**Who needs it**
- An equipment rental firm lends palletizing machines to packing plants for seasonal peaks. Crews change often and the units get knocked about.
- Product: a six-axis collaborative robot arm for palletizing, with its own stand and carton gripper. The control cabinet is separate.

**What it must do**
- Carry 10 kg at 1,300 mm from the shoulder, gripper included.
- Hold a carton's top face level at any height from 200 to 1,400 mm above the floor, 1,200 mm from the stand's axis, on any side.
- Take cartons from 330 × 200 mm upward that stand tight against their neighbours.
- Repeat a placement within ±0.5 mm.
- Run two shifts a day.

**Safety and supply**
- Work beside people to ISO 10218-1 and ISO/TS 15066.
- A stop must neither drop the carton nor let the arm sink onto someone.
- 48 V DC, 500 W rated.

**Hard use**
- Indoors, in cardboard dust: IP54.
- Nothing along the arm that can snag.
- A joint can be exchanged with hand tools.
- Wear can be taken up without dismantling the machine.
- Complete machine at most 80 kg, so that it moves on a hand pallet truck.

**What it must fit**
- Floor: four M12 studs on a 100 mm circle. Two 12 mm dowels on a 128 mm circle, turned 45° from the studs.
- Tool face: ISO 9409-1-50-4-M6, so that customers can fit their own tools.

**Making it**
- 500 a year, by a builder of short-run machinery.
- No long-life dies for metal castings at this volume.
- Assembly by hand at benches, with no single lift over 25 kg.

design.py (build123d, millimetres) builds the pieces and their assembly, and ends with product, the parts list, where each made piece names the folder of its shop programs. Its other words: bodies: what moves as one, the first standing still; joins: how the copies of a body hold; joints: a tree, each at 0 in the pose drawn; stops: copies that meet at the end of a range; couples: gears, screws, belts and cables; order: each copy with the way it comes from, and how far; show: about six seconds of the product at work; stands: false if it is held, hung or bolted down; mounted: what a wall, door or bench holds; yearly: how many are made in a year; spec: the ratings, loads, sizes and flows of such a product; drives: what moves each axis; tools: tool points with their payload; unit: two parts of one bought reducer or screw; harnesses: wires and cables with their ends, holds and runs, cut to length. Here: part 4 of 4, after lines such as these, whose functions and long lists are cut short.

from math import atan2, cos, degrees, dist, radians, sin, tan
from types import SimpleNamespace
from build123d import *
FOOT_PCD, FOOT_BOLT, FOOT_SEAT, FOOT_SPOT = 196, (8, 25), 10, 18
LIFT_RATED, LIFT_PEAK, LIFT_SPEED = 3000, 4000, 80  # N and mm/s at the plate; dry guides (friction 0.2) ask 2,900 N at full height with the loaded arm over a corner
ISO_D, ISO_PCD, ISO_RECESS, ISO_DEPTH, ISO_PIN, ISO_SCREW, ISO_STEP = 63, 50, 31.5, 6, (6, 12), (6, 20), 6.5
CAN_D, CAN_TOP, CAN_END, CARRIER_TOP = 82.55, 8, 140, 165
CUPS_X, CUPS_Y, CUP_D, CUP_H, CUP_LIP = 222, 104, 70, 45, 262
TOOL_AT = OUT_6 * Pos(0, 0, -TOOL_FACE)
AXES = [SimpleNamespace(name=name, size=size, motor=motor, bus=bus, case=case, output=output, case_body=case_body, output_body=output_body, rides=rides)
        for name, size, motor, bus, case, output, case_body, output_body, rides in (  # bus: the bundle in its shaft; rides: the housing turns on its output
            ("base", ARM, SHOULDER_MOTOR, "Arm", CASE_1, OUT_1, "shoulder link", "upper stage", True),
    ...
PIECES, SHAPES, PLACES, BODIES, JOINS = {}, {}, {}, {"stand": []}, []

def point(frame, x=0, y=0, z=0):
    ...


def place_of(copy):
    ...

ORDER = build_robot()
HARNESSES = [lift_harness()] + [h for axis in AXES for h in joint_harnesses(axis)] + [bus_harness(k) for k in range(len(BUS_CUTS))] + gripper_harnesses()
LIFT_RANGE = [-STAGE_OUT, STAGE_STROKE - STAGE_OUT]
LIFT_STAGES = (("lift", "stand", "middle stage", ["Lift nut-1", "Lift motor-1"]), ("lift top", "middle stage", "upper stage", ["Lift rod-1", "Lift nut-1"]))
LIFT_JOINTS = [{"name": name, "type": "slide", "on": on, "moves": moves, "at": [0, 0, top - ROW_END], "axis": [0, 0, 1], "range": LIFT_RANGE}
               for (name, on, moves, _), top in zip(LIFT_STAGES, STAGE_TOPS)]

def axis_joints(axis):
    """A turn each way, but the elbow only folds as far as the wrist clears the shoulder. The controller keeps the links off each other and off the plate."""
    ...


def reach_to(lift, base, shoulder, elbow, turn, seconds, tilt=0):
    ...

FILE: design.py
product = {
    "name": "Collaborative palletizing arm",
    "yearly": 500,
    "pieces": PIECES,
    "bodies": BODIES,
    "joins": JOINS,
    "joints": LIFT_JOINTS + [joint for axis in AXES for joint in axis_joints(axis)],
    "stops": [{"joint": name, "at": end, "between": pair} for name, _, _, pair in LIFT_STAGES for end in LIFT_RANGE],
    "couples": [{"follows": "lift top", "drive": "lift", "ratio": 1, "between": LIFT_STAGES[1][3], "unit": True}]
    + [{"follows": f"{axis.name} rotor", "drive": axis.name, "ratio": axis.motor[2] * (1 if axis.rides else -1), "between": axis.cam + axis.cup, "unit": True} for axis in AXES],
    "drives": [{"joint": "lift", "by": LIFT_STAGES[0][3][::-1], "rated": 2 * LIFT_RATED, "peak": 2 * LIFT_PEAK, "speed": LIFT_SPEED / 2, "brake": True}]
    + [{"joint": axis.name, "by": [axis.stator[0], axis.stator[0].replace("stator", "rotor")], **dict(zip(("rated", "peak", "speed"), axis.motor[3:])), "brake": True} for axis in AXES],
    # The rated load, at the flange; in use the gripper counts toward it
    "tools": [{"on": "Tool flange-1", "at": point(TOOL_AT), "payload_kg": 10}],
    "harnesses": HARNESSES,
    "order": ORDER,
    "show": [reach_to(0, 0, 2, -14, 0, 0.6), reach_to(-40, 85, 30, -8, -90, 1.6), reach_to(-60, 85, 50, 14, -90, 0.9), reach_to(-40, 85, 30, -8, -90, 0.9, tilt=15),
             reach_to(20, 0, 2, -10, 270, 2.4), reach_to(0, 0, 0, 0, 270, 0.8), reach_to(15, 0, 2, -10, 270, 0.6), reach_to(0, 0, 0, 0, 0, 1.6)],
    "stands": False,
    "mounted": ["Anchor block-1"],  # lowered over four M12 studs and two dowels of the site; the nuts are fitted and checked through the hatches, with the lift run out
    "spec": {"grams": 41000 + 20700 + 3000, "volts": 48, "watts": 500, "ip": 54, "mates": [["Tool flange-1", f"PCD {ISO_PCD}"], ["Foot-1", f"PCD {FOOT_PCD}"]],
             "flows": [{"of": "air", "bar": -0.7, "in": point(place_of(f"Suction cup-{k}"), z=CUP_H / 2), "out": point(TOOL_AT, z=-CAN_END), "bore": 2} for k in (1, 2, 3, 4)]},
}
